Visit report: distributor for electronics repair benches and small laser-marking shops

They want a mobile two-arm fume extractor. One machine serves two work places, filters solder and marking fume, and returns the air to the room. Ducting is not allowed in most of their customers' rented rooms.

- **Volume and cost:** 3,000 a year, at a factory cost of no more than 450 euros.
- **Air:** 100 m³/h at each hood. Particles are to be held to 99.97% at 0.3 µm, which their safety officers ask for. Vapours must be taken up too. Marking throws off embers, which must not reach the fine filters.
- **Reach:** benches are 750 mm high. Each hood must work 125 mm above the bench, up to 1 m out from its inlet. It must stay where it is put, after a year's use as well, and get round microscopes and lamps.
- **Floor space:** 550 x 400 mm, with castors and mains plug included. Without its arms the machine must stay under 650 mm high.
- **Moving it:** it rolls between benches and is lifted over thresholds by one person, so 20 kg at most. It must not tip on a 10 degree slope, wherever the arms stand.
- **Noise:** under 65 dB(A) at 1 m. People sit beside it all day.
- **Service:** the operator changes filters without tools. The arms come off without tools for transport, but never by a pull in use.
- **Controls:** fan speed can be set with a gloved finger, on a front that wipes clean. It must warn of a blocked filter or a stopped fan.
- **Supply and place:** 230 V through a detachable IEC 60320 C13 cord; dry indoor rooms.

Fingers must not reach the fan through any opening.

---

**Air first, then the box round it**

Two hoods at 100 m³/h make 200 m³/h, or 0.056 m³/s. An arm with a bore of 60 mm carries its half at 0.0278 / 0.00283 = 9.8 m/s, which I accept for noise. For the filters I take a face of 380 x 186 mm, 0.071 m², so the air passes at 0.8 m/s. A 70 mm carbon bed then has the air for about 0.09 s.

The fan goes after the filters. Its impeller stays clean, and a leak at the lid draws room air in instead of blowing fume out.

Filter and fan could stand side by side in a low body. The filter case measures 412 x 218 mm over its rim and the blower's scroll is about 200 mm wide. Lengthwise that is 612 mm against 550 allowed. Turned round, the case alone needs 412 mm of depth against 400. So I stack them: castors 40, their rails 3, fan bay 164, filter and lid 288, inlet collars 57, in all 552 mm. The heavy blower also ends up low.

The filter could come out through a front door. But the case is 273 mm high, and such a door takes the whole front above the fan deck. The display would drop to shin height. I load from the top instead, and one lid squeezes the seals above and below the case together. The price is that the operator raises both arms and lifts them off with the lid.

**Arms that stay put**

An arm of two 650 mm tubes would reach, but at 1 m its elbow stands some 360 mm off the line from inlet to hood, where the microscope is. Each elbow also needs a hinge, a knob and a piece of hose. I choose a chain of hollow ball joints: 42 equal segments an arm at a pitch of 31 mm. One mould makes all 252,000 a year, which serves the cost target better than anything else here.

Each joint tilts 15 degrees, so the arm bends to a radius of about 120 mm. From first to last ball it has 42 x 31 = 1,302 mm. Rising from the inlet, crossing 1 m and pointing straight down at the bench takes about 1,240 mm.

Friction holds the pose. The segments are polypropylene, with a 70.5 mm ball in a 69.3 mm socket, and the stretched socket seals as well. The lip lies 5.4 mm past the equator and holds by 0.43 mm. A segment weighs about 16 g, so an arm stretched level asks 0.67 kg x 9.81 x 0.65 m, plus about 1 N m for the hood: about 5 N m. At a reach of 1 m I estimate 3.5 to 4 N m, and that an aged joint holds 4 to 5.

At its foot the arm swivels in an ABS flange. It is guided at two places about 50 mm apart, so 5 N m puts 100 N on each. A greased O-ring between them, squeezed by 19%, seals and brakes it. Two catches hook under the flange's sleeve at any angle. They can be pinched free only from below, with the lid off, so a pull in use shouldn't release them.

**Filters, seals and latches**

Fume meets a stainless screen with 280 slots of 2 x 38 mm. Under each inlet the sheet stays whole and breaks the jet. Below lie a felt pad, a pleated middle filter, the HEPA pack and the carbon. HEPA and carbon are potted into an aluminium case and changed with it; the rest lifts out.

Foam frames 10 mm thick, squeezed to about 7, seal the case above and below. At an estimated 30 kPa on 13,300 mm² the top one pushes back with 400 N. Two 200 N latches would only balance that. Four give 800 N, and the spare 400 N presses the lid onto the shell's lips. Acting 133 mm from the edge, it resists about 53 N m, against 10 from both arms. Sloping guides on the deck centre the case to about 1 mm.

**Cabinet, fan and controls**

At 3,000 a year, large moulds for a plastic cabinet would weigh on the cost. Steel needs none, bears embers and can be earthed. Shell, deck, tray and lid are 1.21 mm sheet. The rear panel is 0.91 mm, which saves 0.5 kg; its earth stud and standoffs are the sort that clinches in thin sheet, and the mains inlet's catches are set for it. All have one bend radius and are laser-cut, bent, spot-welded where they join for good, and powder-coated. The display's cover is 0.91 mm aluminium like the filter case. The castors stand on two 2.66 mm rails, welded under the tray and reaching 28 mm past it at front and rear. Flange, handles and arm foot are moulded in ABS, hoods and segments in polypropylene. Seals and pad are die-cut.

The blower is bought, rated 250 W, 200 m³/h and 2,800 Pa. Both figures at once would be 156 W of air power, so I don't count on them together. It hangs on rubber mounts and blows at a foam-lined wall. The air leaves through 40 rear slots, 5 mm wide. The tray's rim covers the lowest 3 mm of the bottom row and leaves about 9,500 mm².

Mains stays below the deck; only 5 V goes up to the display. The keys are pressed through domes in an unbroken clear film. There is no flow sensor: a blocked filter unloads the impeller, which then runs fast for its setting, and the controller reads that as the alarm.

Castors, latches, mains inlet with fuse, filter media and fasteners are bought too.

**Order of assembly**

Deck with its guides and rear panel are welded into the shell, which is then coated. Latches, handles and inlet follow. Power board, earth leads and foam go in from below, then the blower. Display, cover and films come next, then the tray with its castors. The bottom seal and the filled filter case drop in from above. The lid gets its flanges and is latched, and the finished arms are pushed in until they click.

**Check against the brief**

- **Cost:** not costed; a sum against the 450 euros is due before release. The single segment mould and the cabinet without moulds serve it.
- **Flow:** to be tested, with new and loaded filters. First the losses must be set against the blower's curve.
- **Filtration:** the HEPA pack is rated 99.97% at 0.3 µm; the built case is to be leak-tested. Vapour uptake and ember hold-back are to be tested.
- **Reach:** met by length, with about 60 mm to spare; whether that takes it round a microscope at 1 m is to be tried. Holding after a year is to be tested: at worst 4 N m is asked at 1 m and 4 held, so the segment's ball may have to grow; beyond about 1.15 m I expect an aged arm to sink.
- **Floor space:** met in width, not yet shown in depth. It is about 494 mm wide over the brake pedals, against 550. Over the castors it is about 370 mm deep, or 390 with 60 mm allowed for the plug. That leaves only 10 mm of the 400, to be measured with the cord plugged in; an angled plug would take less.
- **Height:** met, 552 mm against 650.
- **Mass:** not yet shown; by calculation 19.9 kg, against 20. The parts add up to 19.6 kg, with the power board still bare; some 2.4 m² of coat, 0.07 mm thick, and the wires bring about 0.3 kg more. A rear panel of 1.21 mm would add 0.5 kg and a steel display cover 0.2 kg, and either would pass 20 kg. As only 0.1 kg is left for that board's components and for errors in the guessed masses of bought parts, their makers' figures must be added up and the built machine must be weighed. A lift puts about 100 N on each handle, also to be tested.
- **Slope:** to be tested. With castors inside the tray's outline I estimate 11 degrees with both arms stretched forward, a thin margin, and at work a pull of about 20 N on a hood may lift the rear wheels. So the castors stand 30 mm further out, front and rear, on rails under the tray, since longer ones inside would run into the walls. The centre of mass, about 295 mm up, then lies 57 + 30 = 87 mm behind the front wheels' line, which gives about 16 degrees. Against a pull it adds about 200 N x 0.03 m = 6 N m. At hood height that is only about 6 / 0.875 = 7 N more, so some 27 N may still lift the rear wheels, and a pull on a taut arm is still to be tested. Brakes on the rear castors instead, not in the model yet, should let the machine roll before it tips; that must be worked out, on the slope too.
- **Noise:** to be tested.
- **Filter change and arm removal without tools:** met by latches and catches; the hand forces are to be measured. That no pull in use parts an arm or frees its foot is to be tested.
- **Controls:** the film is unbroken and wipes clean; key feel through a glove is to be tested.
- **Alarms:** to be tested, above all the indirect one for a blocked filter.
- **Supply:** met, with a C14 inlet, rated 250 V, for the cord.
- **Dry rooms:** met; the black screws wouldn't suit wet ones.
- **Fingers:** to be tested with a probe. The rear slots are 5 mm wide and the intake guard's gaps 6.4.

One more trade-off: at full suction on a clogged filter the case sinks about 0.5 mm, so the top seal's squeeze falls from 30% to 25% or just under. I would like more in hand. The leak test must cover this state; a leak there calls for thicker foam and a new latch sum.

I hold back the release of the model below until the machine has been weighed at no more than 20 kg and the pull on a hood has been tested, and the other open points are settled.

design.py (build123d, millimetres) builds the pieces and their assembly, and ends with product, the parts list, where each made piece names the folder of its shop programs. Its other words: bodies: what moves as one, the first standing still; joins: how the copies of a body hold; joints: a tree, each at 0 in the pose drawn; followers: pushed along until they touch; cables: drawn only; order: each copy with the way it comes from, and how far; show: about six seconds of the product at work; pushed: stays until it is moved on; bends: pressed aside as the other moves; yearly: how many are made in a year; spec: the ratings, loads, sizes and flows of such a product. Part 1 of 2:

FILE: design.py
"""Mobile fume extractor: two jointed arms, three filter stages, a brushless blower."""

from math import asin, cos, radians, sin, sqrt, tan

from build123d import *


# Cabinet
WIDTH, HEIGHT, CASTOR_H = 470, 495, 40
DEPTH = 270
SHEET, THIN, BEND_R = 1.21, 0.91, 1.5  # 18 and 20 gauge and their inside radius
CORNER, THIN_CORNER = BEND_R + SHEET, BEND_R + THIN
SKIRT = 30  # rim of lid and tray
LIP, SEAM = 16, 0.2  # inner flanges, and the gap where two flanges meet
FRONT_LIP, SIDE_LIP = 20, 23  # the lid's seat; they lead the filter case past display cover and handles
SHELL_W, SHELL_D = WIDTH - 4, DEPTH - 4
RAIL_T = 2.66
TRAY_Z = CASTOR_H + RAIL_T  # the tray lies on the castors' rails
SHELL_Z, SHELL_TOP = TRAY_Z + SHEET, HEIGHT - SHEET
SHELL_H, SHELL_MID = SHELL_TOP - SHELL_Z, (SHELL_TOP + SHELL_Z) / 2
DECK_Z = 207
M3_HOLE, M4_HOLE, M8_HOLE, NUT_HOLE, STANDOFF_HOLE, STUD_HOLE, RIVET_HOLE = 3.4, 4.5, 9, 5.4, 4.2, 4, 3.3
PLAY = 0.3  # a side, for the cut and the coat round what is fitted into a wall
SCREW_IN = 9  # from a wall to the screws in its flange
BASE_SCREWS = [(x * (SHELL_W / 2 - SCREW_IN), y * 35) for x in (-1, 1) for y in (-1, 1)]
CASTOR_X, CASTOR_Y = 203, DEPTH / 2 + 14  # it stands on a slope of 16 degrees with both arms stretched level forward
CASTORS = [(x * CASTOR_X, y * CASTOR_Y) for y in (-1, 1) for x in (-1, 1)]
CASTOR_TURNS = (0, 60, 0, 0)
RAIL = (40, 2 * CASTOR_Y + 28)  # under the tray; its ends carry the castors
RAIL_X = SHELL_W / 2 - LIP - 1 - RAIL[0] / 2
FOOT_LIP = (LIP, SHELL_W - 2 * LIP - 2)  # of the front and rear walls, over the rails
WHEEL_D, WHEEL_W, TRAIL, PEDAL_PIVOT = 30, 14, 10, (20.5, 30.5)

# The walls as seen from outside: x to the right, y above the floor, z outward
FRONT = Plane((0, -SHELL_D / 2, 0), (1, 0, 0), (0, -1, 0)).location
REAR = Plane((0, SHELL_D / 2, 0), (-1, 0, 0), (0, 1, 0)).location
SIDES = [Plane((s * SHELL_W / 2, 0, 0), (0, s, 0), (s, 0, 0)).location for s in (-1, 1)]
FLIP = Rot(180, 0, 0)

# Sides
HANDLE_Z, HANDLE, HANDLE_DEEP, HANDLE_WALL, BEZEL, BARB = 340, (120, 36), 22, 2, 7, 1
FINGER_GAP = 100  # in the top flanges, to grip the filter case by its rim
# Toggle latches: shut, the bail's pin lies 13 degrees past the line from hook to pivot, and its two springs pull with 200 N
LATCH_Y, LATCH_Z, LATCH_W, LATCH_T, LATCH_RIVETS = 50, HEIGHT - 58, 17, 1.2, (-14, -26)
LATCH_PIVOT, BAIL_PIN, HOOK = (0, 7), (-8, 5.8), (42, 3.35)  # up the wall and out from it
BAIL_WIRE, BAIL_STRETCH, LATCH_OPEN, BAIL_OPEN = 2.5, 0.3, 130, 160  # opening lifts the bail by 11 mm

# Front panel
OVERLAY, OVERLAY_R, OVERLAY_Z = (228, 150), 6, 377
SPACER, FILM = 0.5, 0.254  # the grey layer with its adhesive, and the unbroken clear 10 mil film over it
WINDOW, WINDOW_Z = (86, 35), 384
KEY_D, KEY_PITCH, KEY_Z = 13, 23, 339
KEY_TRAVEL, SWITCH_H, KEY_HOLE = 0.3, 3.8, 16
# The film is embossed into a dome over each key: over 0.3 to 0.7 mm of stroke it adds 1.1 to 1.8 N to the switch's 2.5
EMBOSS, EMBOSS_D, KEY_GAP, KEY_CROWN_R = 0.5, 20, 0.15, 25  # the shell's coat adds 0.07 to the gap
EMBOSS_R = ((EMBOSS_D / 2) ** 2 + EMBOSS**2) / (2 * EMBOSS)
KEYS = [((k - 1.5) * KEY_PITCH, KEY_Z) for k in range(4)]
LAMP, LAMP_HOLE = (KEY_PITCH, 357), 5.5
PCB, STANDOFF = 1.6, 10
DISPLAY_BOARD, DISPLAY_Z, DISPLAY_PLUG = (140, 100), 362, (-56, -43.5)
DISPLAY_SCREWS = [(-KEY_PITCH, -38), (KEY_PITCH, -38), (-62, 42), (62, 42)]
COVER, COVER_POST, COVER_SCREWS = (180, 116), 18, [(-80, 0), (80, 0)]

# Rear panel and blower bay
SLOT, SLOT_PITCH, SLOT_COUNT, SLOTS_AT = (50, 5), (10, 60), (20, 2), (-105, 125)
INLET_CUT, INLET_AT = (47, 27.5), (170, 164)  # snap-in IEC 60320 C14 module
EARTH_AT, TRAY_EARTH_AT, LUG_T, NUT_H = (115, 164), (-130, 30), 0.8, 3.2
POWER_BOARD, POWER_AT = (110, 70), (150, 97)
POWER_SCREWS = [(x * 50, y * 30) for x in (-1, 1) for y in (-1, 1)]
POWER_PLUGS = {"mains": (-46, 13.5), "blower": (30, 13.5), "speed": (-42, -10), "display": (-32, -28)}
VH_PITCH = 7.92  # JST VH plug with its middle pin left out
EYE_D, MOUNT_H, MOUNT_PITCH, WIRE = 108, 8, 105, 1.6  # holes of a 120 mm fan guard
MOUNTS = [(x * MOUNT_PITCH / 2, y * MOUNT_PITCH / 2) for x in (-1, 1) for y in (-1, 1)]
IMPELLER_D, SCROLL_H, SCROLL_R, MOTOR_D, MOTOR_H = 140, 70, (80, 112), 100, 55
BLOWER_Z = DECK_Z - SHEET - MOUNT_H
GROMMET_AT, GROMMET_HOLE = (-200, -112), 11
DAMPER, DAMPER_Z = (200, 120), 122

# Filters
FOAM, SEALED = 10, 7  # soft closed-cell EPDM, free and squeezed: about 30 kPa, 400 N on the lid
TOP_SEAL_W, BOTTOM_SEAL_W = 11, 14  # about equal in area
CASE_L, CASE_W, CASE_LIP, LEDGE, SHELF, CASE_OPENING = 386, 190, 14, 24, 10, (300, 124)
CASE_Z = DECK_Z + SEALED
CASE_H = HEIGHT - SHEET - SEALED - CASE_Z
RIM_L, RIM_W = CASE_L + 2 * (CASE_LIP - THIN), CASE_W + 2 * CASE_LIP
MEDIA = (CASE_L - 6, CASE_W - 4)  # 2 mm from the walls
CARBON_H, HEPA_H, MIDDLE_H, PAD_H, POTTING_H, PULL_TAB = 70, 80, 50, 10, 8, (45, 30, 0.5)
HEPA_Z = CASE_Z + LEDGE + CARBON_H
PAD_Z = HEPA_Z + HEPA_H + MIDDLE_H
GUIDE_FOOT, GUIDE_H, GUIDE_LEAN, SIDE_GUIDE, END_GUIDE = 13, 40, 30, 360, 80
GUIDE_X, GUIDE_Y = CASE_L / 2 - 3, CASE_W / 2 - 3  # the seated case has 1 mm of play
SCREEN_T, SCREEN_LEG, SCREEN_GRIP, BAFFLE = 0.61, 10, (24, 12), 80
MESH, MESH_PITCH, MESH_GROUP, MESH_GROUPS = (2, 38), (4, 42), 7, (13, 4)  # slots, in groups side by side

# Inlets
INLET_X, PLATE, PLATE_T, PLATE_SCREW = 118, 120, 3, 50
INLET_HOLE, GASKET, PLATE_Z = 92, 2, 1.4  # the gasket free and squeezed
FLANGE_SCREWS = [(x * PLATE_SCREW, y * PLATE_SCREW) for x in (-1, 1) for y in (-1, 1)]
COLLAR_R, COLLAR_H, BELL_R, BELL_H, FLANGE_WALL = 48.5, 56.5, 59, 40, 2.5
BORE_R, BORE_FOOT, MOUTH_Z, RIB, RIB_PLAY = COLLAR_R - FLANGE_WALL, 30, COLLAR_H - 2.5, 1.6, 0.3
# A greased O-ring, squeezed by a fifth, seals the arm's foot and brakes it: about 3 N m to swivel
O_RING, CORD, GROOVE_W = 83, 5, 6.3
O_RING_Z = BORE_FOOT + 0.5 + RIB + GROOVE_W / 2
STEP_R, STEP_Z, ADAPTER_Z, ADAPTER_WALL = 42, 80, 75, 2  # the first ball lies one pitch above ADAPTER_Z
# The adapter runs in the collar's mouth and, 51 mm lower, in the foot of a sleeve: 0.35 degrees of play, 0.6 under 5 N m
GUIDE_PLAY, GUIDE_RIB_Z, SLEEVE_WALL, TUBE_FOOT = 0.15, MOUTH_Z - 3, 2, -10
DRAFT = 0.25  # on the radius, over the collar's bore and over the sleeve
SLEEVE_R = STEP_R + GUIDE_PLAY
GUIDE_RIB_R = BORE_R + DRAFT * (GUIDE_RIB_Z - BORE_FOOT) / (MOUTH_Z - BORE_FOOT) - GUIDE_PLAY
# Two catches hook under the sleeve and hold over 250 N each; with the lid off, a pinch of 20 N frees them
CATCH_W, CATCH_SLOT, CATCH_HOOK, CATCH_PLAY = 36, 2, 1.2, 0.5

# Arms: a socket is smaller than the adapter's stiff ball by GRIP; a segment's thin ball yields, so it is larger by GIVE.
# After a year's relaxing a joint holds 4 to 5 N m; an arm asks 1.7 at work, 3.5 at a reach of 1 m, and 5 stretched level
BALL_R, SHOULDER_R, RIM_R, PITCH, TILT = 35, 36.1, 38.5, 31, 15
GRIP, GIVE, BALL_TOP, BELLY_R, MOUTH_R = 0.35, 0.25, 11, 33.1, 32.2
SOCKET_R = BALL_R - GRIP
NECK_Z = (SHOULDER_R**2 - BALL_R**2 + PITCH**2) / (2 * PITCH)
LIP_Z = -SOCKET_R * sin(asin((PITCH - NECK_Z) / BALL_R) - radians(TILT))  # meets the shoulder at full tilt
LEAD_IN, RIM_H = 1.2, 1.6
RIM_TOP = LIP_Z - LEAD_IN + RIM_H + 0.6
THROAT_R, THROAT_Z, HOOD_L, HOOD_W, HOOD_ARCH, HOOD_WALL = 35.5, 19, 127, 152, 235, 1.7
HOOD_MOUTH = (165, 84)  # before it is trimmed to the arch
NIPPLE_R, NIPPLE_Z, NIPPLE_GRIP, BEAD = 33.4, 13, 0.2, 0.6
POSE = {  # runs of joints: how many, bend, swivel; the last is the hood's
    "left": [(2, 6.5, 2), (2, -11.5, 1), (4, -9, 3), (4, -11, 0), (4, -8.5, 0), (4, -9, -1), (4, -11, 8),
             (4, -9.5, -1), (4, -13, 2), (4, -13, 0), (3, -11.5, 3), (2, -8.5, 0), (1, -1, 0), (1, -1, 10)],
    "right": [(2, 4, 1), (2, 6.5, 0), (4, 10.5, -1), (4, 9.5, 1), (4, 8.5, 0), (4, 10.5, 0), (4, 12, -4),
              (4, 13, 1), (4, 8.5, -1), (4, 12.5, -2), (3, 13, 0), (2, 4.5, 4), (1, 0, 0), (1, 0, -20)],
}
UP, DOWN = (Align.CENTER, Align.CENTER, Align.MIN), (Align.CENTER, Align.CENTER, Align.MAX)


def flange(height, span, leg=None, t=SHEET):
    """A square bend, span long, on the edge x = 0 of a sheet under z = 0. Its leg hangs down and may be longer."""
    r = BEND_R + t
    with BuildPart() as part:
        with BuildSketch(Plane.XZ), Locations((0, -r)):
            Circle(r)
            Circle(BEND_R, mode=Mode.SUBTRACT)
            Rectangle(r, r, align=Align.MIN, mode=Mode.INTERSECT)
        extrude(amount=span / 2, both=True)
        with Locations((r - t / 2, 0, -r)):
            Box(t, leg or span, height - r, align=DOWN)
    return part.part


def pan(length, width, ends=None, sides=None, t=SHEET):
    """A sheet under z = 0, bent down at its ends (x) and sides (y) into flanges of (height, span, leg)."""
    flat = [size - 2 * (BEND_R + t) * bool(pair) for size, pair in ((length, ends), (width, sides))]
    with BuildPart() as part:
        Box(*flat, t, align=DOWN)
        for size, pair, angle in zip(flat, (ends, sides), (0, 90)):
            if pair:
                with PolarLocations(size / 2, 2, angle):
                    add(flange(*pair, t=t))
    return part.part


def holes(points, d, at=Location()):
    """Round holes through the sheet under a face."""
    with Locations([at * Pos(*p) for p in points]):
        Cylinder(d / 2, 4 * SHEET, mode=Mode.SUBTRACT)


def panel_openings(wider=0):
    """Display window, keys and lamp; in the shell they are wider than in the overlay."""
    with BuildSketch() as sketch:
        with Locations((0, WINDOW_Z)):
            RectangleRounded(WINDOW[0] + 2 * wider, WINDOW[1] + 2 * wider, 1)
        with Locations(KEYS):
            Circle(KEY_HOLE / 2 + wider)
        with Locations(LAMP):
            Circle(LAMP_HOLE / 2 + wider)
    return sketch.sketch


def lip(end, depth, span, t=SHEET):
    """The inner flange at a wall's top (end = 1) or foot (-1)."""
    return Pos(0, SHELL_MID + end * (SHELL_H / 2 - BEND_R - t)) * Rot(0, 0, 90 * end) * flange(depth, span, t=t)


def wall(width, ends, top_span, t=SHEET):
    """The front or the rear, bent back by ends at both sides, with its two lips."""
    height = SHELL_H - 2 * (BEND_R + t)
    with BuildPart() as part:
        add([Pos(0, SHELL_MID) * pan(width, height, (ends, height), t=t), lip(1, FRONT_LIP, top_span, t), lip(-1, *FOOT_LIP, t)])
    return part.part


def make_shell():
    with BuildPart() as part:
        add(FRONT * wall(SHELL_W, SHELL_D, SHELL_W - 2 * SIDE_LIP - 2))
        for side, toward_front in zip(SIDES, (1, -1)):
            for end, depth, rear in ((1, SIDE_LIP, FRONT_LIP), (-1, LIP, LIP)):
                add(side * Pos(toward_front * (rear - CORNER + 2) / 2, 0) * lip(end, depth, SHELL_D - rear - CORNER - 2))
        with BuildSketch(Plane(FRONT)):
            add(panel_openings(PLAY))
        with BuildSketch(*map(Plane, SIDES)), Locations((0, HANDLE_Z)):
            SlotOverall(HANDLE[0] + 2 * PLAY, HANDLE[1] + 2 * PLAY)
        extrude(amount=-SHEET, mode=Mode.SUBTRACT)
        with Locations((0, 0, SHELL_TOP)):
            Box(WIDTH, FINGER_GAP, CORNER, align=DOWN, mode=Mode.SUBTRACT)
        holes(DISPLAY_SCREWS + COVER_SCREWS, STANDOFF_HOLE, FRONT * Pos(0, DISPLAY_Z))
        for side in SIDES:
            holes([(x, LATCH_Z + y) for x in (-LATCH_Y, LATCH_Y) for y in LATCH_RIVETS], RIVET_HOLE, side)
        holes(BASE_SCREWS, NUT_HOLE, Pos(0, 0, SHELL_Z))
    return part.part


def make_rear_panel():
    width = SHELL_W - 2 * SHEET
    with BuildPart() as part:
        add(wall(width, LIP, width - 2 * THIN_CORNER, THIN))
        with BuildSketch():
            with Locations(SLOTS_AT), GridLocations(*SLOT_PITCH, *SLOT_COUNT):
                SlotOverall(*SLOT, rotation=90)
            with Locations(INLET_AT):
                RectangleRounded(INLET_CUT[0] + PLAY, INLET_CUT[1] + PLAY, 0.6)
        extrude(amount=-THIN, mode=Mode.SUBTRACT)
        holes(POWER_SCREWS, STANDOFF_HOLE, Pos(POWER_AT))
        holes([EARTH_AT], STUD_HOLE)
    return part.part


def make_deck():
    length, width = SHELL_W - 2 * SHEET, SHELL_D - SHEET - THIN  # it reaches back to the thinner rear panel
    with BuildPart() as part:
        add(Pos(0, (SHEET - THIN) / 2) * pan(length, width, (LIP, width - 2 * LIP), (LIP, length - 2 * CORNER)))
        holes([(0, 0)], EYE_D)
        holes(MOUNTS, M4_HOLE)
        holes([GROMMET_AT], GROMMET_HOLE)
    return part.part


def guide(length):
    """A sloping strip on the deck: it leads the filter case onto its seal, and stiffens the deck beside that seal."""
    with BuildPart() as part:
        with BuildSketch(Plane.XZ):
            with BuildLine():
                FilletPolyline((-GUIDE_FOOT, 0), (0, 0), (GUIDE_H * tan(radians(GUIDE_LEAN)), GUIDE_H), radius=THIN_CORNER)
                offset(amount=THIN, side=Side.LEFT)
            make_face()
        extrude(amount=length / 2, both=True)
    return part.part


def make_side_guide():
    return guide(SIDE_GUIDE)


def make_end_guide():
    return guide(END_GUIDE)


def skirted_pan():
    """Lid and base tray: the long flanges cover the ends of the short ones."""
    return pan(WIDTH, DEPTH, (SKIRT, DEPTH - 2 * CORNER, DEPTH - 2 * (SHEET + SEAM)), (SKIRT, WIDTH - 2 * CORNER, WIDTH))


def make_base_tray():
    with BuildPart() as part:
        add(FLIP * skirted_pan())
        holes(BASE_SCREWS, M4_HOLE + 0.5)
        holes([TRAY_EARTH_AT], STUD_HOLE)
    return part.part


def make_castor_rail():
    with BuildPart() as part:
        add(pad(RAIL, RAIL_T, radius=10))
        with Locations([(CASTOR_X - RAIL_X, y * CASTOR_Y) for y in (-1, 1)]):
            Hole(M8_HOLE / 2)
    return part.part


def make_lid():
    with BuildPart() as part:
        add(skirted_pan())
        for x in (-INLET_X, INLET_X):
            holes([(x, 0)], INLET_HOLE)
            holes(FLANGE_SCREWS, NUT_HOLE, Pos(x, 0))
    return part.part


def make_display_cover():
    with BuildPart() as part:
        add(pan(*COVER, ends=(COVER_POST - 1, COVER[1]), t=THIN))
        holes(COVER_SCREWS, M3_HOLE + 0.4)
    return part.part


def make_filter_tray():
    """Floor and ends of the filter case; its two low ledges turn inward into shelves for the carbon bed."""
    span, flat = CASE_W - 2 * THIN_CORNER, CASE_L - 2 * THIN_CORNER
    with BuildPart() as part:
        add(FLIP * pan(CASE_L, CASE_W, (CASE_H - THIN_CORNER, span), (LEDGE - THIN_CORNER, flat), THIN))
        with Locations((0, 0, LEDGE - THIN_CORNER)), PolarLocations(CASE_W / 2, 2, 90):
            add(Rot(0, 0, 180) * Rot(0, -90, 0) * flange(SHELF, CASE_OPENING[0], t=THIN))
        with Locations((0, 0, CASE_H - THIN_CORNER)), PolarLocations(CASE_L / 2 - THIN, 2):
            add(Rot(0, -90, 0) * flange(CASE_LIP, span, CASE_W + 2 * (THIN_CORNER - SEAM), THIN))
        with BuildSketch():
            RectangleRounded(*CASE_OPENING, 20)
        extrude(amount=THIN, mode=Mode.SUBTRACT)
    return part.part


def make_filter_side():
    """Laps over the ends and a ledge of the filter tray."""
    length, foot = CASE_L + 2 * THIN, THIN_CORNER + 1
    height = CASE_H - THIN_CORNER - foot
    with BuildPart() as part:
        add(Pos(0, foot + height / 2) * pan(length, height, ends=(LIP, height - 2), t=THIN))
        add(Pos(0, CASE_H - THIN_CORNER, -THIN) * Rot(0, 0, 90) * FLIP * flange(CASE_LIP, length - 2 * THIN_CORNER, RIM_L, THIN))
    return part.part


def make_seam_bead():
    """Hot melt, gunned along a corner of the empty case."""
    with BuildPart() as part:
        with BuildSketch() as section:
            Rectangle(THIN_CORNER, THIN_CORNER, align=Align.MAX)
            fillet(section.vertices().sort_by_distance((0, 0, 0))[0], BEND_R)
        extrude(amount=CASE_H - THIN_CORNER)
    return part.part


def make_potting():
    """Hot melt, gunned from above into the mouth of the gap round a pack, before the next pack goes in."""
    with BuildPart() as part:
        with BuildSketch():
            Rectangle(CASE_L - 2 * THIN, CASE_W - 2 * THIN_CORNER)
            Rectangle(CASE_L - 2 * THIN_CORNER, CASE_W)
            Rectangle(*MEDIA, mode=Mode.SUBTRACT)
        extrude(amount=-POTTING_H)
    return part.part


def mesh_groups():
    """The middles of the screen's groups of slots; under each inlet the sheet stays whole, as a baffle."""
    grid = GridLocations(MESH_GROUP * MESH_PITCH[0], MESH_PITCH[1], *MESH_GROUPS).local_locations
    return [(x, y) for x, y, _ in (at.position for at in grid) if max(abs(abs(x) - INLET_X), abs(y)) > BAFFLE / 2]


def make_spark_screen():
    """Its sides are legs that keep it clear of the pad; its ends turn up and inward into grips."""
    r = BEND_R + SCREEN_T
    length, width = MEDIA[0] - 2 * r, MEDIA[1] - 2 * r
    rise, grip = SCREEN_GRIP
    slot, row = Wire.make_rect(*MESH), GridLocations(*MESH_PITCH, MESH_GROUP, 1).local_locations
    sheet = Face(Wire.make_rect(length, width), [Pos(group) * at * slot for group in mesh_groups() for at in row])
    with BuildPart() as part:
        with PolarLocations(width / 2, 2, 90):
            add(flange(SCREEN_LEG, length, t=SCREEN_T))
        with Locations((0, 0, -SCREEN_T)), PolarLocations(length / 2, 2):
            add(FLIP * flange(rise - r, width, t=SCREEN_T))
        with Locations((0, 0, rise - r - SCREEN_T)), PolarLocations(MEDIA[0] / 2, 2):
            add(Rot(0, 0, 180) * Rot(0, -90, 0) * flange(grip, width, t=SCREEN_T))
        add(Solid.extrude(sheet, (0, 0, -SCREEN_T)))
    return part.part


def pad(outer, thickness, inner=None, radius=3):
    """A die-cut rectangle, or a frame."""
    with BuildPart() as part:
        with BuildSketch():
            RectangleRounded(*outer, radius)
            if inner:
                RectangleRounded(*inner, radius, mode=Mode.SUBTRACT)
        extrude(amount=thickness)
    return part.part


def ring(outside, bore, thickness):
    with BuildPart() as part:
        Cylinder(outside / 2, thickness, align=UP)
        Hole(bore / 2)
    return part.part


def seal(length, width, band):
    return pad((length, width), FOAM, (length - 2 * band, width - 2 * band))


def make_top_seal():
    return seal(RIM_L - 1, RIM_W - 1, TOP_SEAL_W)


def make_bottom_seal():
    """Stuck down 1 mm inside the feet of the guides."""
    return seal(2 * (GUIDE_X - GUIDE_FOOT - 1), 2 * (GUIDE_Y - GUIDE_FOOT - 1), BOTTOM_SEAL_W)


def make_blower_seal():
    return ring(EYE_D + 22, EYE_D + 2, FOAM)


def make_pre_filter():
    return pad((CASE_L - 2, CASE_W), PAD_H, radius=8)


def make_acoustic_foam():
    return pad(DAMPER, FOAM)


def make_flange_gasket():
    with BuildPart() as part:
        with BuildSketch():
            RectangleRounded(PLATE, PLATE, PLATE / 2 - PLATE_SCREW)
            Circle(INLET_HOLE / 2 + 2, mode=Mode.SUBTRACT)
            with Locations(FLANGE_SCREWS):
                Circle(5.5, mode=Mode.SUBTRACT)
        extrude(amount=GASKET)
    return part.part

def make_overlay():
    with BuildPart() as part:
        with BuildSketch():
            RectangleRounded(*OVERLAY, OVERLAY_R)
            add(Pos(0, -OVERLAY_Z) * panel_openings(), mode=Mode.SUBTRACT)
        extrude(amount=SPACER)
    return part.part


def key_domes(thicker=0):
    """The hollows under the film's embossed keys, or with its thickness their outsides."""
    with BuildPart() as part:
        with Locations([(x, z - OVERLAY_Z, EMBOSS - EMBOSS_R) for x, z in KEYS]):
            Sphere(EMBOSS_R + thicker, arc_size1=80, align=(Align.CENTER, Align.CENTER, Align.NONE))
        split(bisect_by=Plane.XY)
    return part.part


def make_face_film():
    """Closes the panel over display, lamp and keys; the keys are pressed through its domes."""
    with BuildPart() as part:
        add([pad(OVERLAY, FILM, radius=OVERLAY_R), key_domes(FILM)])
        add(key_domes(), mode=Mode.SUBTRACT)
    return part.part


def board(size, screws):
    with BuildPart() as part:
        add(pad(size, PCB, radius=2))
        holes(screws, 3.2)
    return part.part


def make_display_board():
    return board(DISPLAY_BOARD, DISPLAY_SCREWS)


def make_power_board():
    return board(POWER_BOARD, POWER_SCREWS)

def make_handle():
    """A finger pocket with a bezel; a barb on each long wall snaps behind the shell."""
    catch = -SHEET - 0.3
    with BuildPart() as part:
        with BuildSketch():
            SlotOverall(*HANDLE)
        extrude(amount=-HANDLE_DEEP, taper=2)
        fillet(part.faces().sort_by(Axis.Z)[0].edges(), 2 * HANDLE_WALL)
        with BuildSketch():
            SlotOverall(HANDLE[0] + 2 * BEZEL, HANDLE[1] + 2 * BEZEL)
        extrude(amount=HANDLE_WALL, taper=2)
        with BuildSketch(Plane.YZ):
            y = HANDLE[1] / 2
            Polygon((y - 1, catch), (y - 1, catch - 6), (y - 0.3, catch - 6), (y + BARB, catch - 1), (y + BARB, catch), align=None)
            mirror(about=Plane.YZ)
        extrude(amount=12, both=True)
        with BuildSketch(Plane.XY.offset(HANDLE_WALL)):
            SlotOverall(HANDLE[0] - 2 * HANDLE_WALL, HANDLE[1] - 2 * HANDLE_WALL)
        extrude(amount=-HANDLE_DEEP, taper=2, mode=Mode.SUBTRACT)
        fillet(part.faces().filter_by(Plane.XY).sort_by(Axis.Z)[1].edges(), HANDLE_WALL)
        fillet(part.faces().sort_by(Axis.Z)[-1].inner_wires()[0].edges(), 1.5)
    return part.part


def make_inlet_flange():
    """A bell on a square plate. Its collar is the socket for the arm, with a lead-in for the O-ring.
    A sleeve hangs inside the bell: it guides the arm's foot, and the catches hook under it."""
    w, top, sleeve = FLANGE_WALL, PLATE_Z + PLATE_T, SLEEVE_R + DRAFT
    foot = (BORE_R + 0.8, BORE_FOOT - SLEEVE_WALL)
    with BuildPart() as part:
        with BuildSketch(Plane.XZ) as section:
            with BuildLine():
                Polyline((COLLAR_R + 0.3, BELL_H), (COLLAR_R, COLLAR_H), (BORE_R + 1.1, COLLAR_H), (BORE_R + DRAFT, MOUTH_Z),
                         (BORE_R, BORE_FOOT), (sleeve + 1, BORE_FOOT), (sleeve, BORE_FOOT - 1), (SLEEVE_R, PLATE_Z),
                         (SLEEVE_R + SLEEVE_WALL, PLATE_Z), (sleeve + SLEEVE_WALL, foot[1]), foot)
                TangentArc(foot, (BELL_R - w, PLATE_Z), tangent=(0.27, -1))
                Polyline((BELL_R - w, PLATE_Z), (BELL_R, PLATE_Z), (BELL_R, top))
                TangentArc((COLLAR_R + 0.3, BELL_H), (BELL_R, top), tangent=(0.03, -1))
            make_face()
            fillet(section.vertices().group_by(Axis.Y)[-1], 0.5)
        revolve()
        with BuildSketch(Plane.XY.offset(PLATE_Z)):
            RectangleRounded(PLATE, PLATE, PLATE / 2 - PLATE_SCREW)
            Circle(BELL_R - 1, mode=Mode.SUBTRACT)
        extrude(amount=PLATE_T)
        with Locations(FLANGE_SCREWS):
            Cylinder(5, PLATE_Z, align=UP)  # limits the gasket's squeeze
            Hole(M4_HOLE / 2 + 0.25)
    return part.part


def on_sphere(r, z, centre=0):
    return sqrt(r**2 - (z - centre) ** 2), z


def socket_outline(top):
    """From the socket's inside at the height top, round lip and rim."""
    lip, foot = on_sphere(SOCKET_R, LIP_Z), LIP_Z - LEAD_IN
    with BuildLine() as line:
        ThreePointArc(on_sphere(SOCKET_R, top), (SOCKET_R, 0), lip)
        Polyline(lip, (lip[0] + LEAD_IN, foot), (RIM_R, foot), (RIM_R, foot + RIM_H), on_sphere(SHOULDER_R, RIM_TOP))
    return line.line


def ball_outline(shoulder_z, belly, give=0):
    """From the shoulder's outside at that height, over the ball and down its bore, to the neck."""
    r = BALL_R + give
    neck, edge = on_sphere(SHOULDER_R, (SHOULDER_R**2 - r**2 + PITCH**2) / (2 * PITCH)), on_sphere(r, PITCH + BALL_TOP, PITCH)
    with BuildLine() as line:
        ThreePointArc(on_sphere(SHOULDER_R, shoulder_z), on_sphere(SHOULDER_R, NECK_Z - 1), neck)
        ThreePointArc(neck, (r, PITCH), edge)
        Polyline(edge, (MOUTH_R + give, edge[1]), (belly + give, PITCH + 4), (belly + give - 0.1, PITCH - 6), on_sphere(SOCKET_R, NECK_Z))
    return line.line


def make_arm_segment():
    with BuildPart() as part:
        with BuildSketch(Plane.XZ):
            with BuildLine():
                add([socket_outline(NECK_Z), ball_outline(RIM_TOP, BELLY_R, GIVE)])
            make_face()
        revolve()
    return part.part


def adapter_tube():
    """A tube with the arm's first ball. Its rim stands on the collar; one rib guides it there, and two hold the O-ring."""
    seat, step, groove, guide_rib, foot = (z - ADAPTER_Z for z in (COLLAR_H, STEP_Z, O_RING_Z, GUIDE_RIB_Z, TUBE_FOOT))
    w, shoulder = ADAPTER_WALL, on_sphere(SHOULDER_R, step + 0.5)
    ceiling = (shoulder[0] - w + 0.4, step - w + 0.5)
    with BuildPart() as part:
        with BuildSketch(Plane.XZ):
            with BuildLine():
                add(ball_outline(shoulder[1], MOUTH_R - 0.1))
                Polyline(shoulder, (STEP_R, step), (STEP_R, foot), (STEP_R - w + 0.5, foot), (STEP_R - w - 0.3, step - w), ceiling)
                RadiusArc(ceiling, on_sphere(SOCKET_R, NECK_Z), -SOCKET_R)
            make_face()
            ribs = [(BORE_R - RIB_PLAY, z) for z in (groove - GROOVE_W / 2 - RIB, groove + GROOVE_W / 2)]
            for r, z in [*ribs, (GUIDE_RIB_R, guide_rib), (COLLAR_R, seat)]:
                Polygon((STEP_R, z), (r, z), (r, z + RIB - 0.3), (STEP_R, z + RIB), align=None)
        revolve()
    return part.part


def make_arm_adapter():
    """Slots free two catches in the tube's foot. Their barbs run round under the flange's sleeve as the arm swivels."""
    foot, catch, root = (z - ADAPTER_Z for z in (TUBE_FOOT, PLATE_Z - CATCH_PLAY, BORE_FOOT))
    tip = SLEEVE_R + CATCH_HOOK
    with BuildPart() as part:
        with BuildSketch(Plane.XZ):
            Polygon((STEP_R, foot), (tip, catch - 1.5), (tip, catch), (STEP_R, catch), align=None)
        revolve()
        with Locations((0, 0, root)):
            Box(CATCH_W + CATCH_SLOT, 2 * tip, root - foot, align=DOWN, mode=Mode.INTERSECT)
        add(adapter_tube())
        with BuildSketch(Plane.XZ), Locations((0, foot)), GridLocations(CATCH_W + CATCH_SLOT, 0, 2, 1):
            SlotOverall(2 * (root - foot), CATCH_SLOT, rotation=90)
        extrude(amount=tip, both=True, mode=Mode.SUBTRACT)
    return part.part


def funnel(inset):
    """From the round throat to the obround mouth: four arcs, two of which flatten."""
    arcs = [(-60, 60), (60, 120), (120, 240), (240, 300)]
    throat = Wire([Edge.make_circle(THROAT_R - inset, Plane.XY.offset(THROAT_Z), *arc) for arc in arcs])
    with BuildSketch(Plane.XY.offset(HOOD_L + 1)) as mouth:
        SlotOverall(HOOD_MOUTH[0] - 2 * inset, HOOD_MOUTH[1] - 2 * inset)
    return Solid.make_loft([throat, mouth.sketch.wire()], ruled=True)


def hood_arch():
    """The hood's mouth is trimmed to this arch."""
    with BuildPart() as part, Locations(Plane.XZ * Pos(0, HOOD_L - HOOD_ARCH)):
        Cylinder(HOOD_ARCH, 2 * HOOD_ARCH)
    return part.part


def make_hood():
    bore = NIPPLE_R - NIPPLE_GRIP
    with BuildPart() as part:
        add(funnel(0))
        add(funnel(HOOD_WALL), mode=Mode.SUBTRACT)
        add(hood_arch(), mode=Mode.INTERSECT)
        Box(HOOD_W, HOOD_W, HOOD_L + 1, align=UP, mode=Mode.INTERSECT)  # blunts the tips
        with BuildSketch(Plane.XZ):
            Polygon((bore + 0.5, NIPPLE_Z), (THROAT_R - 0.1, NIPPLE_Z), (THROAT_R, THROAT_Z), (bore + 0.05, THROAT_Z),
                    (bore, NIPPLE_Z + 1), align=None)
        revolve()
    return part.part


def make_hood_adapter():
    """The arm's last socket, with a barbed nipple that snaps into the hood's neck."""
    top, catch = THROAT_Z + 3, THROAT_Z + 0.1
    bore, seat = on_sphere(SOCKET_R, NIPPLE_Z + 2), on_sphere(SHOULDER_R, NIPPLE_Z - 1.5)
    with BuildPart() as part:
        with BuildSketch(Plane.XZ):
            with BuildLine():
                add(socket_outline(bore[1]))
                ThreePointArc(on_sphere(SHOULDER_R, RIM_TOP), (SHOULDER_R, 0), seat)
                Polyline(seat, (seat[0], NIPPLE_Z - 0.1), (NIPPLE_R, NIPPLE_Z), (NIPPLE_R, catch), (NIPPLE_R - NIPPLE_GRIP + BEAD, catch + 0.1),
                         (NIPPLE_R - 0.5, top), (bore[0] + 0.1, top), bore)
            make_face()
        revolve()
    return part.part




def make_screw(d, length):
    """ISO 7045 pan head."""
    head_r, head_h = {3: (2.8, 2.4), 4: (4, 3.1)}[d]
    with BuildPart() as part:
        Cylinder(head_r, head_h, align=UP)
        chamfer(part.edges().sort_by(Axis.Z)[-1], head_h / 2)
        Cylinder(d / 2, length, align=DOWN)
        with Locations((0, 0, head_h)), PolarLocations(0, 2, 0, 180):
            Box(d, d / 5, head_h / 2, align=DOWN, mode=Mode.SUBTRACT)
    return part.part


def make_nut(d, flats, height, insert=0):
    """ISO 4032, or ISO 10511 with its nylon insert."""
    with BuildPart() as part:
        with BuildSketch():
            RegularPolygon(flats / 2, 6, major_radius=False)
        extrude(amount=height)
        if insert:
            Cylinder(flats * 0.46, height + insert, align=UP)
        Hole(d / 2)
    return part.part


def make_clinch_nut():
    with BuildPart() as part:
        Cylinder(3.95, 2, align=UP)
        Cylinder(NUT_HOLE / 2, 0.9, align=DOWN)
        Hole(2)
    return part.part


def make_rivet(grip):
    with BuildPart() as part:
        Cylinder(1.5, grip, align=DOWN)
        with Locations(Location(), Pos(0, 0, -grip) * FLIP):
            Cone(2.6, 1, 1.8, align=UP)
    return part.part


def make_ring_lug():
    with BuildPart() as part:
        add(ring(8, 4.3, LUG_T))
        with Locations((3, 0)):
            Box(13, 3.6, LUG_T, align=(Align.MIN, Align.CENTER, Align.MIN))
        with Locations((12, 0)):
            Box(8, 3.6, 3, align=UP)
    return part.part


def make_grommet():
    with BuildPart() as part:
        Cylinder(GROMMET_HOLE / 2, SHEET, align=DOWN)
        with Locations(Location(), Pos(0, 0, -SHEET) * FLIP):
            Cylinder(GROMMET_HOLE / 2 + 1.5, 2, align=UP)
        Hole(GROMMET_HOLE / 2 - 1.5)
    return part.part


def make_castor_stem():
    with BuildPart() as part:
        with Locations((0, 0, CASTOR_H)):
            Cylinder(4, 15, align=UP)
            Cylinder(13, 4.9, align=DOWN)
            Cylinder(4, 10, align=DOWN)
        with Locations((0, 0, CASTOR_H - 8.1)):
            Cylinder(6, 2, align=DOWN)
    return part.part


def make_castor_fork():
    top, axle = CASTOR_H - 5, (TRAIL, WHEEL_D / 2)
    with BuildPart() as part:
        with BuildSketch(Plane.XZ) as cheek:
            Polygon((-14, top), (-11, top - 7), (TRAIL - 4, 8), (TRAIL + 6, 10), (25, top - 6), (24, top), align=None)
            fillet(cheek.vertices().sort_by(Axis.Y)[:2], 4)
        extrude(amount=WHEEL_W / 2 + 2, both=True)
        Box(80, WHEEL_W + 1, 2 * top, mode=Mode.SUBTRACT)
        with Locations((0, 0, top)):
            Cylinder(14, 3, align=DOWN)
            Hole(4.05, 3)
        with Locations(Plane.XZ), Locations(axle, PEDAL_PIVOT):
            Cylinder(2, WHEEL_W + 7)
    return part.part


def make_castor_wheel():
    with BuildPart() as part:
        with Locations(Plane.XZ * Pos(TRAIL, WHEEL_D / 2)):
            Cylinder(WHEEL_D / 2, WHEEL_W)
            chamfer(part.edges().filter_by(GeomType.CIRCLE), 2)
            Hole(2.05)
    return part.part


def make_castor_brake():
    with BuildPart() as part:
        with BuildSketch(Plane.XZ), Locations(PEDAL_PIVOT):
            Polygon((-3.5, 3), (-3.5, -1.5), (0, -3), (3, -3), (5.5, -7.1), (13, -4), (21, -6), (23, -3), (23, 3), align=None)
            Circle(2.05, mode=Mode.SUBTRACT)
        extrude(amount=WHEEL_W / 2, both=True)
    return part.part


def make_latch_base():
    ears = LATCH_W - 2 * LATCH_T - 0.2
    with BuildPart() as part:
        with BuildSketch(Plane.YZ):
            Rectangle(6, LATCH_PIVOT[1], align=(Align.CENTER, Align.MIN))
            with Locations(LATCH_PIVOT):
                Circle(3)
        extrude(amount=ears / 2, both=True)
        Box(ears - 2 * LATCH_T, 6, 12, align=UP, mode=Mode.SUBTRACT)
        with Locations((0, -14)):
            Box(LATCH_W + 2, 38, LATCH_T, align=UP)
        with Locations(Plane.YZ * Pos(LATCH_PIVOT)):
            Cylinder(1.5, LATCH_W + 1)
        holes([(0, y) for y in LATCH_RIVETS], RIVET_HOLE)
    return part.part


def make_latch_lever():
    """A channel whose cheeks stop on the base."""
    t, back = LATCH_T, LATCH_PIVOT[1] + 3.3
    with BuildPart() as part:
        with BuildSketch(Plane.YZ):
            Polygon((0, back), (-44, back), (-51, back + 2), (-51.3, back + 2 - t), (-44, back - t), (-30, t), (-7, t), (0, back - 6.6), align=None)
            with Locations(LATCH_PIVOT):
                Circle(3.3)
                Circle(1.55, mode=Mode.SUBTRACT)
            with Locations(BAIL_PIN):
                Circle(BAIL_WIRE / 2 + 0.05, mode=Mode.SUBTRACT)
        extrude(amount=LATCH_W / 2, both=True)
        Box(LATCH_W - 2 * t, 88, back - t, align=UP, mode=Mode.SUBTRACT)
        Box(LATCH_W - 2 * t, 9, back + 1, align=UP, mode=Mode.SUBTRACT)
    return part.part


def make_latch_bail():
    """A wire loop with a preloaded coil spring on each leg; it is drawn a little short, into the keeper's hook."""
    reach = Vector(0, HOOK[0] - BAIL_PIN[0], HOOK[1] - BAIL_PIN[1])
    half, length = LATCH_W / 2 + 4.5, reach.length - BAIL_STRETCH
    with BuildPart() as part:
        with BuildLine() as loop:
            FilletPolyline((-half, 0), (half, 0), (half, length), (-half, length), radius=BAIL_WIRE, close=True)
        with BuildSketch(Plane(loop.wire() ^ 0)):
            Circle(BAIL_WIRE / 2)
        with Locations([Pos(x, 30) * Rot(90, 0, 0) for x in (-half, half)]):
            Cylinder(3, 20, align=UP)
            Cylinder(2.3, 19.3, align=UP, mode=Mode.SUBTRACT)
        sweep(path=loop.wire())
    return Plane((0, *BAIL_PIN), (1, 0, 0), Vector(1, 0, 0).cross(reach)) * part.part


def make_keeper():
    """A hook on the lid's skirt; the bail lies on its seat, between skirt and lip."""
    skirt, seat, gap, t = (WIDTH - SHELL_W) / 2, HOOK[0] - BAIL_WIRE / 2, BAIL_WIRE + 0.3, 1.5
    with BuildPart() as part:
        with BuildSketch(Plane.YZ), Locations((seat, skirt)):
            Polygon((-12, 0), (0, 0), (0, gap), (3.5, gap), (3.5, gap + t), (-t, gap + t), (-4, t), (-12, t), align=None)
        extrude(amount=LATCH_W / 2 - 1, both=True)
    return part.part


def scroll(inset, mouth):
    """The blower's spiral, with its outlet toward +x."""
    turns = range(-50, 271, 40)
    radii = [SCROLL_R[0] - inset + (SCROLL_R[1] - SCROLL_R[0]) * k / 8 for k in range(9)]
    spiral = [(r * cos(radians(a)), r * sin(radians(a))) for r, a in zip(radii, turns)]
    with BuildSketch() as sketch:
        with BuildLine():
            Spline(spiral)
            Polyline(spiral[-1], (mouth, spiral[-1][1]), (mouth, -62 - inset), (spiral[0][0] - inset, -62 - inset), spiral[0])
        make_face()
    return sketch.sketch


def make_blower():
    with BuildPart() as part:
        extrude(scroll(0, 95), -SCROLL_H, dir=(0, 0, 1))
        extrude(Pos(0, 0, -1.5) * scroll(1.5, 96), 3 - SCROLL_H, dir=(0, 0, 1), mode=Mode.SUBTRACT)
        Cylinder(EYE_D / 2 + 12, MOUNT_H - SEALED, align=UP)
        Cylinder(48, 14, mode=Mode.SUBTRACT)
        with Locations(MOUNTS):
            Cylinder(4, 6, align=DOWN)
            Cylinder(2, 6, align=DOWN, mode=Mode.SUBTRACT)
        with Locations((0, 0, -SCROLL_H)):
            Cylinder(MOTOR_D / 2, MOTOR_H, align=DOWN)
            Cylinder(4.05, 40, mode=Mode.SUBTRACT)
            with Locations((-MOTOR_D / 2, 0)):
                Box(24, 50, 30, align=DOWN)
    return part.part


def make_impeller():
    foot, height = 5 - SCROLL_H, SCROLL_H - 14
    with BuildPart() as part:
        with BuildSketch(Plane.XY.offset(foot)), PolarLocations(0, 9):
            Polygon((46, 0), (55, -18), (57, -39), (58.5, -38), (56.5, -17.5), (47.5, 0.5), align=None)
        extrude(amount=height)
        with Locations((0, 0, foot)):
            Cylinder(IMPELLER_D / 2, 1.5, align=UP)
            Cone(20, 8, 16, align=UP)
            Cylinder(4, 25, align=DOWN)
        add(Pos(0, 0, foot + height) * ring(IMPELLER_D, 98, 1.5))
    return part.part


def make_rubber_mount():
    with BuildPart() as part:
        Cylinder(7.5, MOUNT_H, align=UP)
        Cylinder(2, MOUNT_H + 10, align=UP)
        Cylinder(2, 6, align=DOWN)
    return part.part


def make_intake_guard():
    with BuildPart() as part:
        with BuildSketch():
            for r in range(58, 0, -8):
                Circle(r)
                Circle(r - WIRE, mode=Mode.SUBTRACT)
            with PolarLocations(0, 2, 45, 180):
                Rectangle(MOUNT_PITCH * sqrt(2), 2 * WIRE)
            with Locations(MOUNTS):
                Circle(M4_HOLE / 2 + WIRE)
                Circle(M4_HOLE / 2, mode=Mode.SUBTRACT)
        extrude(amount=WIRE)
    return part.part


def make_pleat_pack(height, pleats):
    length, width = MEDIA[0] - 4, MEDIA[1] - 4
    folds = [(length * (k / (2 * pleats) - 0.5), 2 + (height - 7) * (k % 2)) for k in range(2 * pleats + 1)]
    with BuildPart() as part:
        with BuildSketch(Plane.XZ):
            Polygon(*folds, *[(x, z + 4) for x, z in folds[::-1]], align=None)
        extrude(amount=width / 2, both=True)
        with BuildSketch():
            Rectangle(*MEDIA)
            Rectangle(length, width, mode=Mode.SUBTRACT)
        extrude(amount=height)
    return part.part


def make_middle_filter():
    """Its two pull tabs lie folded under the pad."""
    with BuildPart() as part:
        add(make_pleat_pack(MIDDLE_H, 12))
        with Locations((0, 0, MIDDLE_H)), PolarLocations((MEDIA[0] - PULL_TAB[0]) / 2, 2):
            Box(*PULL_TAB, align=DOWN)
    return part.part


def make_carbon_bed():
    with BuildPart() as part:
        Box(*MEDIA, CARBON_H, align=UP)
    return part.part


def make_mains_inlet():
    length, width = INLET_CUT[0] - 0.2, INLET_CUT[1] - 0.2
    with BuildPart() as part:
        add(pad((length, width), 22, radius=1).moved(Pos(0, 0, -22)))
        add(pad((length + 4, width + 4), 2.5, radius=2))
        with Locations((0, 0, -1.05)):  # its catches, for a coated 0.9 mm panel
            Box(length + 1.8, 10, 2, align=DOWN)
        with Locations((-12, 0, 2.5)):
            Box(16.5, 24.5, 17.5, align=DOWN, mode=Mode.SUBTRACT)
        with Locations((15, 0, 2.5)):
            Box(10.4, 17.4, 8, align=DOWN, mode=Mode.SUBTRACT)
        with Locations((3, 0, 2.5)):
            Box(8, 23, 0.8, align=UP)  # fuse drawer
        with Locations((-10, -7, -15), (-10, 7, -15), (-14, 0, -15)):
            Box(4, 2, 14, align=UP)
        with Locations([(x, y, -22) for x, y in INLET_TABS.values()]):
            Box(4.8, 0.8, 8, align=DOWN)
    return part.part


def make_rocker():
    with BuildPart() as part:
        with BuildSketch(Plane.YZ):
            Polygon((-7.5, -3), (7.5, -3), (8.5, 0), (8, 4.5), (0, 2), (-8.5, 1), (-8.5, 0), align=None)
        extrude(amount=5.1, both=True)
    return part.part


def make_lcd():
    with BuildPart() as part:
        Box(WINDOW[0] + 6, WINDOW[1] + 7, STANDOFF - SHEET - 1, align=UP)
        add(pad((WINDOW[0] - 1, WINDOW[1] - 1), STANDOFF - 0.5, radius=1))
    return part.part


def make_lamp():
    with BuildPart() as part:
        Cylinder(2.5, STANDOFF, align=UP)
        fillet(part.edges().sort_by(Axis.Z)[-1], 1.5)
    return part.part


def make_key_switch():
    with BuildPart() as part:
        Box(12, 12, SWITCH_H, align=UP)
        with Locations((0, 0, SWITCH_H)):
            Hole(3.55, 1.5 + KEY_TRAVEL)
    return part.part


def make_key():
    """A crowned cap, whose top reaches into the film's dome."""
    with BuildPart() as part:
        with Locations((0, 0, STANDOFF + SPACER + EMBOSS - KEY_GAP)):
            Sphere(KEY_CROWN_R, align=DOWN)
        with Locations((0, 0, SWITCH_H + 2)):
            Cylinder(KEY_D / 2, STANDOFF, align=UP, mode=Mode.INTERSECT)
            Cylinder(3.5, 3.5, align=DOWN)
    return part.part


def arm(inlet, runs):
    """Place and bend of each socket, from the adapter to the hood."""
    at, links = inlet * Pos(0, 0, ADAPTER_Z), []
    for count, bend, swivel in runs:
        for _ in range(count):
            at = at * Pos(0, 0, PITCH) * Rot(0, 0, swivel) * Rot(0, bend, 0)
            links.append((at, bend))
    return links


INLET_TABS = {"live": (15, -5), "neutral": (15, 5), "earth": (-14, 0)}
INLETS = [Pos(x, 0, HEIGHT) for x in (-INLET_X, INLET_X)]

ARMS = {side: arm(inlet, POSE[side]) for side, inlet in zip(POSE, INLETS)}
SWIVELS = [Pos(p) * Rot(0, 0, angle) for p, angle in zip(CASTORS, CASTOR_TURNS)]
LATCHES = [side * Pos(x, LATCH_Z) for side in SIDES for x in (-LATCH_Y, LATCH_Y)]
CASE_CORNERS = [Pos(x * CASE_L / 2, y * CASE_W / 2, CASE_Z) * Rot(0, 0, 90 * k) for k, (x, y) in enumerate(((1, 1), (-1, 1), (-1, -1), (1, -1)))]
ON_DISPLAY = FRONT * Pos(0, 0, -STANDOFF)
DISPLAY = FRONT * Pos(0, DISPLAY_Z)

POWER = REAR * Pos(POWER_AT) * Rot(0, 180, 0)
EARTH = REAR * Pos(EARTH_AT) * Rot(0, 180, 0)
MAINS = REAR * Pos(INLET_AT)
ROCKER = MAINS * Pos(15, 0, 2)
TRAY_EARTH = Pos(*TRAY_EARTH_AT, TRAY_Z)
# The inlet's earth lead has a nut of its own; the leads to blower and tray lie under a second. Only 5 V lies above the deck
FIRST, SECOND = Pos(0, 0, THIN + LUG_T), Pos(0, 0, THIN + 2 * LUG_T + NUT_H)
ABOVE = Pos(0, 0, LUG_T)
LUGS = [EARTH * FIRST * Rot(0, 0, 160), EARTH * SECOND * Rot(0, 0, 15), EARTH * SECOND * ABOVE * Rot(0, 0, -35), TRAY_EARTH * Pos(0, 0, SHEET) * ABOVE]
WASHERS = [EARTH * Pos(0, 0, THIN), LUGS[2] * ABOVE, TRAY_EARTH * Pos(0, 0, SHEET)]

if __name__ == "__main__":
    # Seals stand at their free thickness in the sheet that squeezes them, and sockets unstretched on their balls
    segment, hood, clinch_nut = make_arm_segment(), make_hood(), make_clinch_nut()
    screw_m3, standoff = make_screw(3, 6), ring(STANDOFF_HOLE, 3, STANDOFF)
    assembly = Compound(children=[
        make_shell(),  # Shell-1
        REAR * make_rear_panel(),  # Rear panel-1
        Pos(0, 0, DECK_Z) * make_deck(),  # Fan deck-1
        *[Rot(0, 0, a) * Pos(GUIDE_Y, 0, DECK_Z) * make_side_guide() for a in (-90, 90)],  # Side guide
        *[Rot(0, 0, a) * Pos(GUIDE_X, 0, DECK_Z) * make_end_guide() for a in (180, 0)],  # End guide
        Pos(0, 0, TRAY_Z) * make_base_tray(),  # Base tray-1
        *[Rot(0, 0, a) * Pos(RAIL_X, 0, CASTOR_H) * make_castor_rail() for a in (180, 0)],  # Castor rail
        *[Pos(*p, SHELL_Z + SHEET) * clinch_nut for p in BASE_SCREWS],  # Clinch nut
        *[Pos(*p, TRAY_Z) * FLIP * make_screw(4, 6) for p in BASE_SCREWS],  # Base screw, thread lock
        *[at * make_castor_stem() for at in SWIVELS],  # Castor stem
        *[at * make_castor_fork() for at in SWIVELS],  # Castor fork
        *[at * make_castor_wheel() for at in SWIVELS],  # Castor wheel
        *[at * make_castor_brake() for at in SWIVELS[:2]],  # Castor brake
        *[Pos(*p, TRAY_Z) * make_nut(8, 13, 6.8, 2.4) for p in CASTORS],  # Castor nut
        *[side * Pos(0, HANDLE_Z) * make_handle() for side in SIDES],  # Handle
        *[at * make_latch_base() for at in LATCHES],  # Latch base
        *[at * make_latch_lever() for at in LATCHES],  # Latch lever
        *[at * make_latch_bail() for at in LATCHES],  # Latch bail
        *[at * make_keeper() for at in LATCHES],  # Keeper
        *[at * Pos(0, y, LATCH_T) * make_rivet(SHEET + LATCH_T) for at in LATCHES for y in LATCH_RIVETS],  # Rivet
        Pos(0, 0, BLOWER_Z) * make_blower(),  # Blower-1
        Pos(0, 0, BLOWER_Z) * make_impeller(),  # Impeller-1
        Pos(0, 0, DECK_Z - SHEET - SEALED) * make_blower_seal(),  # Blower seal-1
        *[Pos(*p, BLOWER_Z) * make_rubber_mount() for p in MOUNTS],  # Rubber mount
        Pos(0, 0, DECK_Z) * make_intake_guard(),  # Intake guard-1
        *[Pos(*p, DECK_Z + WIRE) * make_nut(4, 7, NUT_H, 1.8) for p in MOUNTS],  # Mount nut
        SIDES[1] * Pos(0, DAMPER_Z, -SHEET) * FLIP * make_acoustic_foam(),  # Acoustic foam-1
        Pos(*GROMMET_AT, DECK_Z) * make_grommet(),  # Grommet-1
        MAINS * make_mains_inlet(),  # Mains inlet-1
        ROCKER * make_rocker(),  # Rocker-1
        EARTH * Cylinder(2, 15, align=UP),  # Earth stud-1
        TRAY_EARTH * Cylinder(2, 8, align=UP),  # Tray stud-1
        *[at * ring(8, 4.3, LUG_T) for at in WASHERS],  # Toothed washer
        *[at * make_ring_lug() for at in LUGS],  # Earth lug
        *[at * ABOVE * make_nut(4, 7, NUT_H) for at in (LUGS[0], WASHERS[1], LUGS[3])],  # Earth nut
        *[POWER * Pos(p) * standoff for p in POWER_SCREWS],  # Standoff
        POWER * Pos(0, 0, STANDOFF) * make_power_board(),  # Power board-1
        *[POWER * Pos(*p, STANDOFF + PCB) * screw_m3 for p in POWER_SCREWS],  # Screw M3, nylon patch lock
        *[DISPLAY * Pos(p) * FLIP * standoff for p in DISPLAY_SCREWS],  # Standoff
        DISPLAY * Pos(0, 0, -STANDOFF - PCB) * make_display_board(),  # Display board-1
        *[DISPLAY * Pos(*p, -STANDOFF - PCB) * FLIP * screw_m3 for p in DISPLAY_SCREWS],  # Screw M3, nylon patch lock
        ON_DISPLAY * Pos(0, WINDOW_Z) * make_lcd(),  # LCD-1
        ON_DISPLAY * Pos(LAMP) * make_lamp(),  # Alarm LED-1
        *[ON_DISPLAY * Pos(p) * make_key_switch() for p in KEYS],  # Key switch
        *[ON_DISPLAY * Pos(p) * make_key() for p in KEYS],  # Key
        *[DISPLAY * Pos(p) * FLIP * ring(STANDOFF_HOLE, 3, COVER_POST) for p in COVER_SCREWS],  # Cover standoff
        DISPLAY * Pos(0, 0, -COVER_POST - THIN) * FLIP * make_display_cover(),  # Display cover-1
        *[DISPLAY * Pos(*p, -COVER_POST - THIN) * FLIP * screw_m3 for p in COVER_SCREWS],  # Screw M3, nylon patch lock
        FRONT * Pos(0, OVERLAY_Z) * make_overlay(),  # Overlay-1
        FRONT * Pos(0, OVERLAY_Z, SPACER) * make_face_film(),  # Face film-1
        Pos(0, 0, DECK_Z) * make_bottom_seal(),  # Bottom seal-1
        Pos(0, 0, CASE_Z) * make_filter_tray(),  # Filter tray-1
        *[Rot(0, 0, a) * Pos(0, -CASE_W / 2 - THIN, CASE_Z) * Rot(90, 0, 0) * make_filter_side() for a in (0, 180)],  # Filter side
        *[at * make_seam_bead() for at in CASE_CORNERS],  # Seam bead
        Pos(0, 0, CASE_Z + LEDGE) * make_carbon_bed(),  # Carbon filter-1
        Pos(0, 0, HEPA_Z) * make_pleat_pack(HEPA_H, 24),  # HEPA filter-1
        *[Pos(0, 0, z) * make_potting() for z in (HEPA_Z, HEPA_Z + HEPA_H)],  # Potting
        Pos(0, 0, HEPA_Z + HEPA_H) * make_middle_filter(),  # Middle filter-1
        Pos(0, 0, PAD_Z) * make_pre_filter(),  # Pre-filter-1
        Pos(0, 0, PAD_Z + PAD_H + SCREEN_LEG) * make_spark_screen(),  # Spark screen-1
        Pos(0, 0, HEIGHT - SHEET + 1 - FOAM) * make_top_seal(),  # Top seal-1
        Pos(0, 0, HEIGHT) * make_lid(),  # Lid-1
        *[at * Pos(*p, -SHEET) * FLIP * clinch_nut for at in INLETS for p in FLANGE_SCREWS],  # Clinch nut
        *[at * make_flange_gasket() for at in INLETS],  # Flange gasket
        *[at * make_inlet_flange() for at in INLETS],  # Inlet flange
        *[at * Pos(*p, PLATE_Z + PLATE_T) * make_screw(4, 10) for at in INLETS for p in FLANGE_SCREWS],  # Flange screw, nylon patch lock
        *[at * Pos(0, 0, ADAPTER_Z) * make_arm_adapter() for at in INLETS],  # Arm adapter
        *[at * Pos(0, 0, O_RING_Z) * Torus((O_RING + CORD) / 2, CORD / 2) for at in INLETS],  # O-ring
        *[at * segment for links in ARMS.values() for at, _ in links[:-1]],  # Arm segment
        *[links[-1][0] * make_hood_adapter() for links in ARMS.values()],  # Hood adapter
        *[links[-1][0] * hood for links in ARMS.values()],  # Hood
    ])

X, Y, Z = Vector(1, 0, 0), Vector(0, 1, 0), Vector(0, 0, 1)


def named(piece, first, last):
    return [f"{piece}-{k}" for k in range(first, last + 1)]


def point(at, *xyz):
    return (at * Pos(*xyz)).position


def put(copies, way, travel=30):
    return {"put": copies if isinstance(copies, list) else [copies], "from": way, "travel": travel}


def lead_in(copies, *path):
    return {"put": copies if isinstance(copies, list) else [copies], "path": path}


def gunned(*copies):
    return {"put": list(copies), "in_place": "poured"}


def joint(name, kind, on, at, axis, **more):
    return {"name": name, "type": kind, "on": on, "moves": name, "at": at, "axis": axis, **more}


def wire(d, colour, *through):
    return {"d": d, "finish": f"{colour} plastic", "through": [["cabinet", at, way] for at, way in through]}
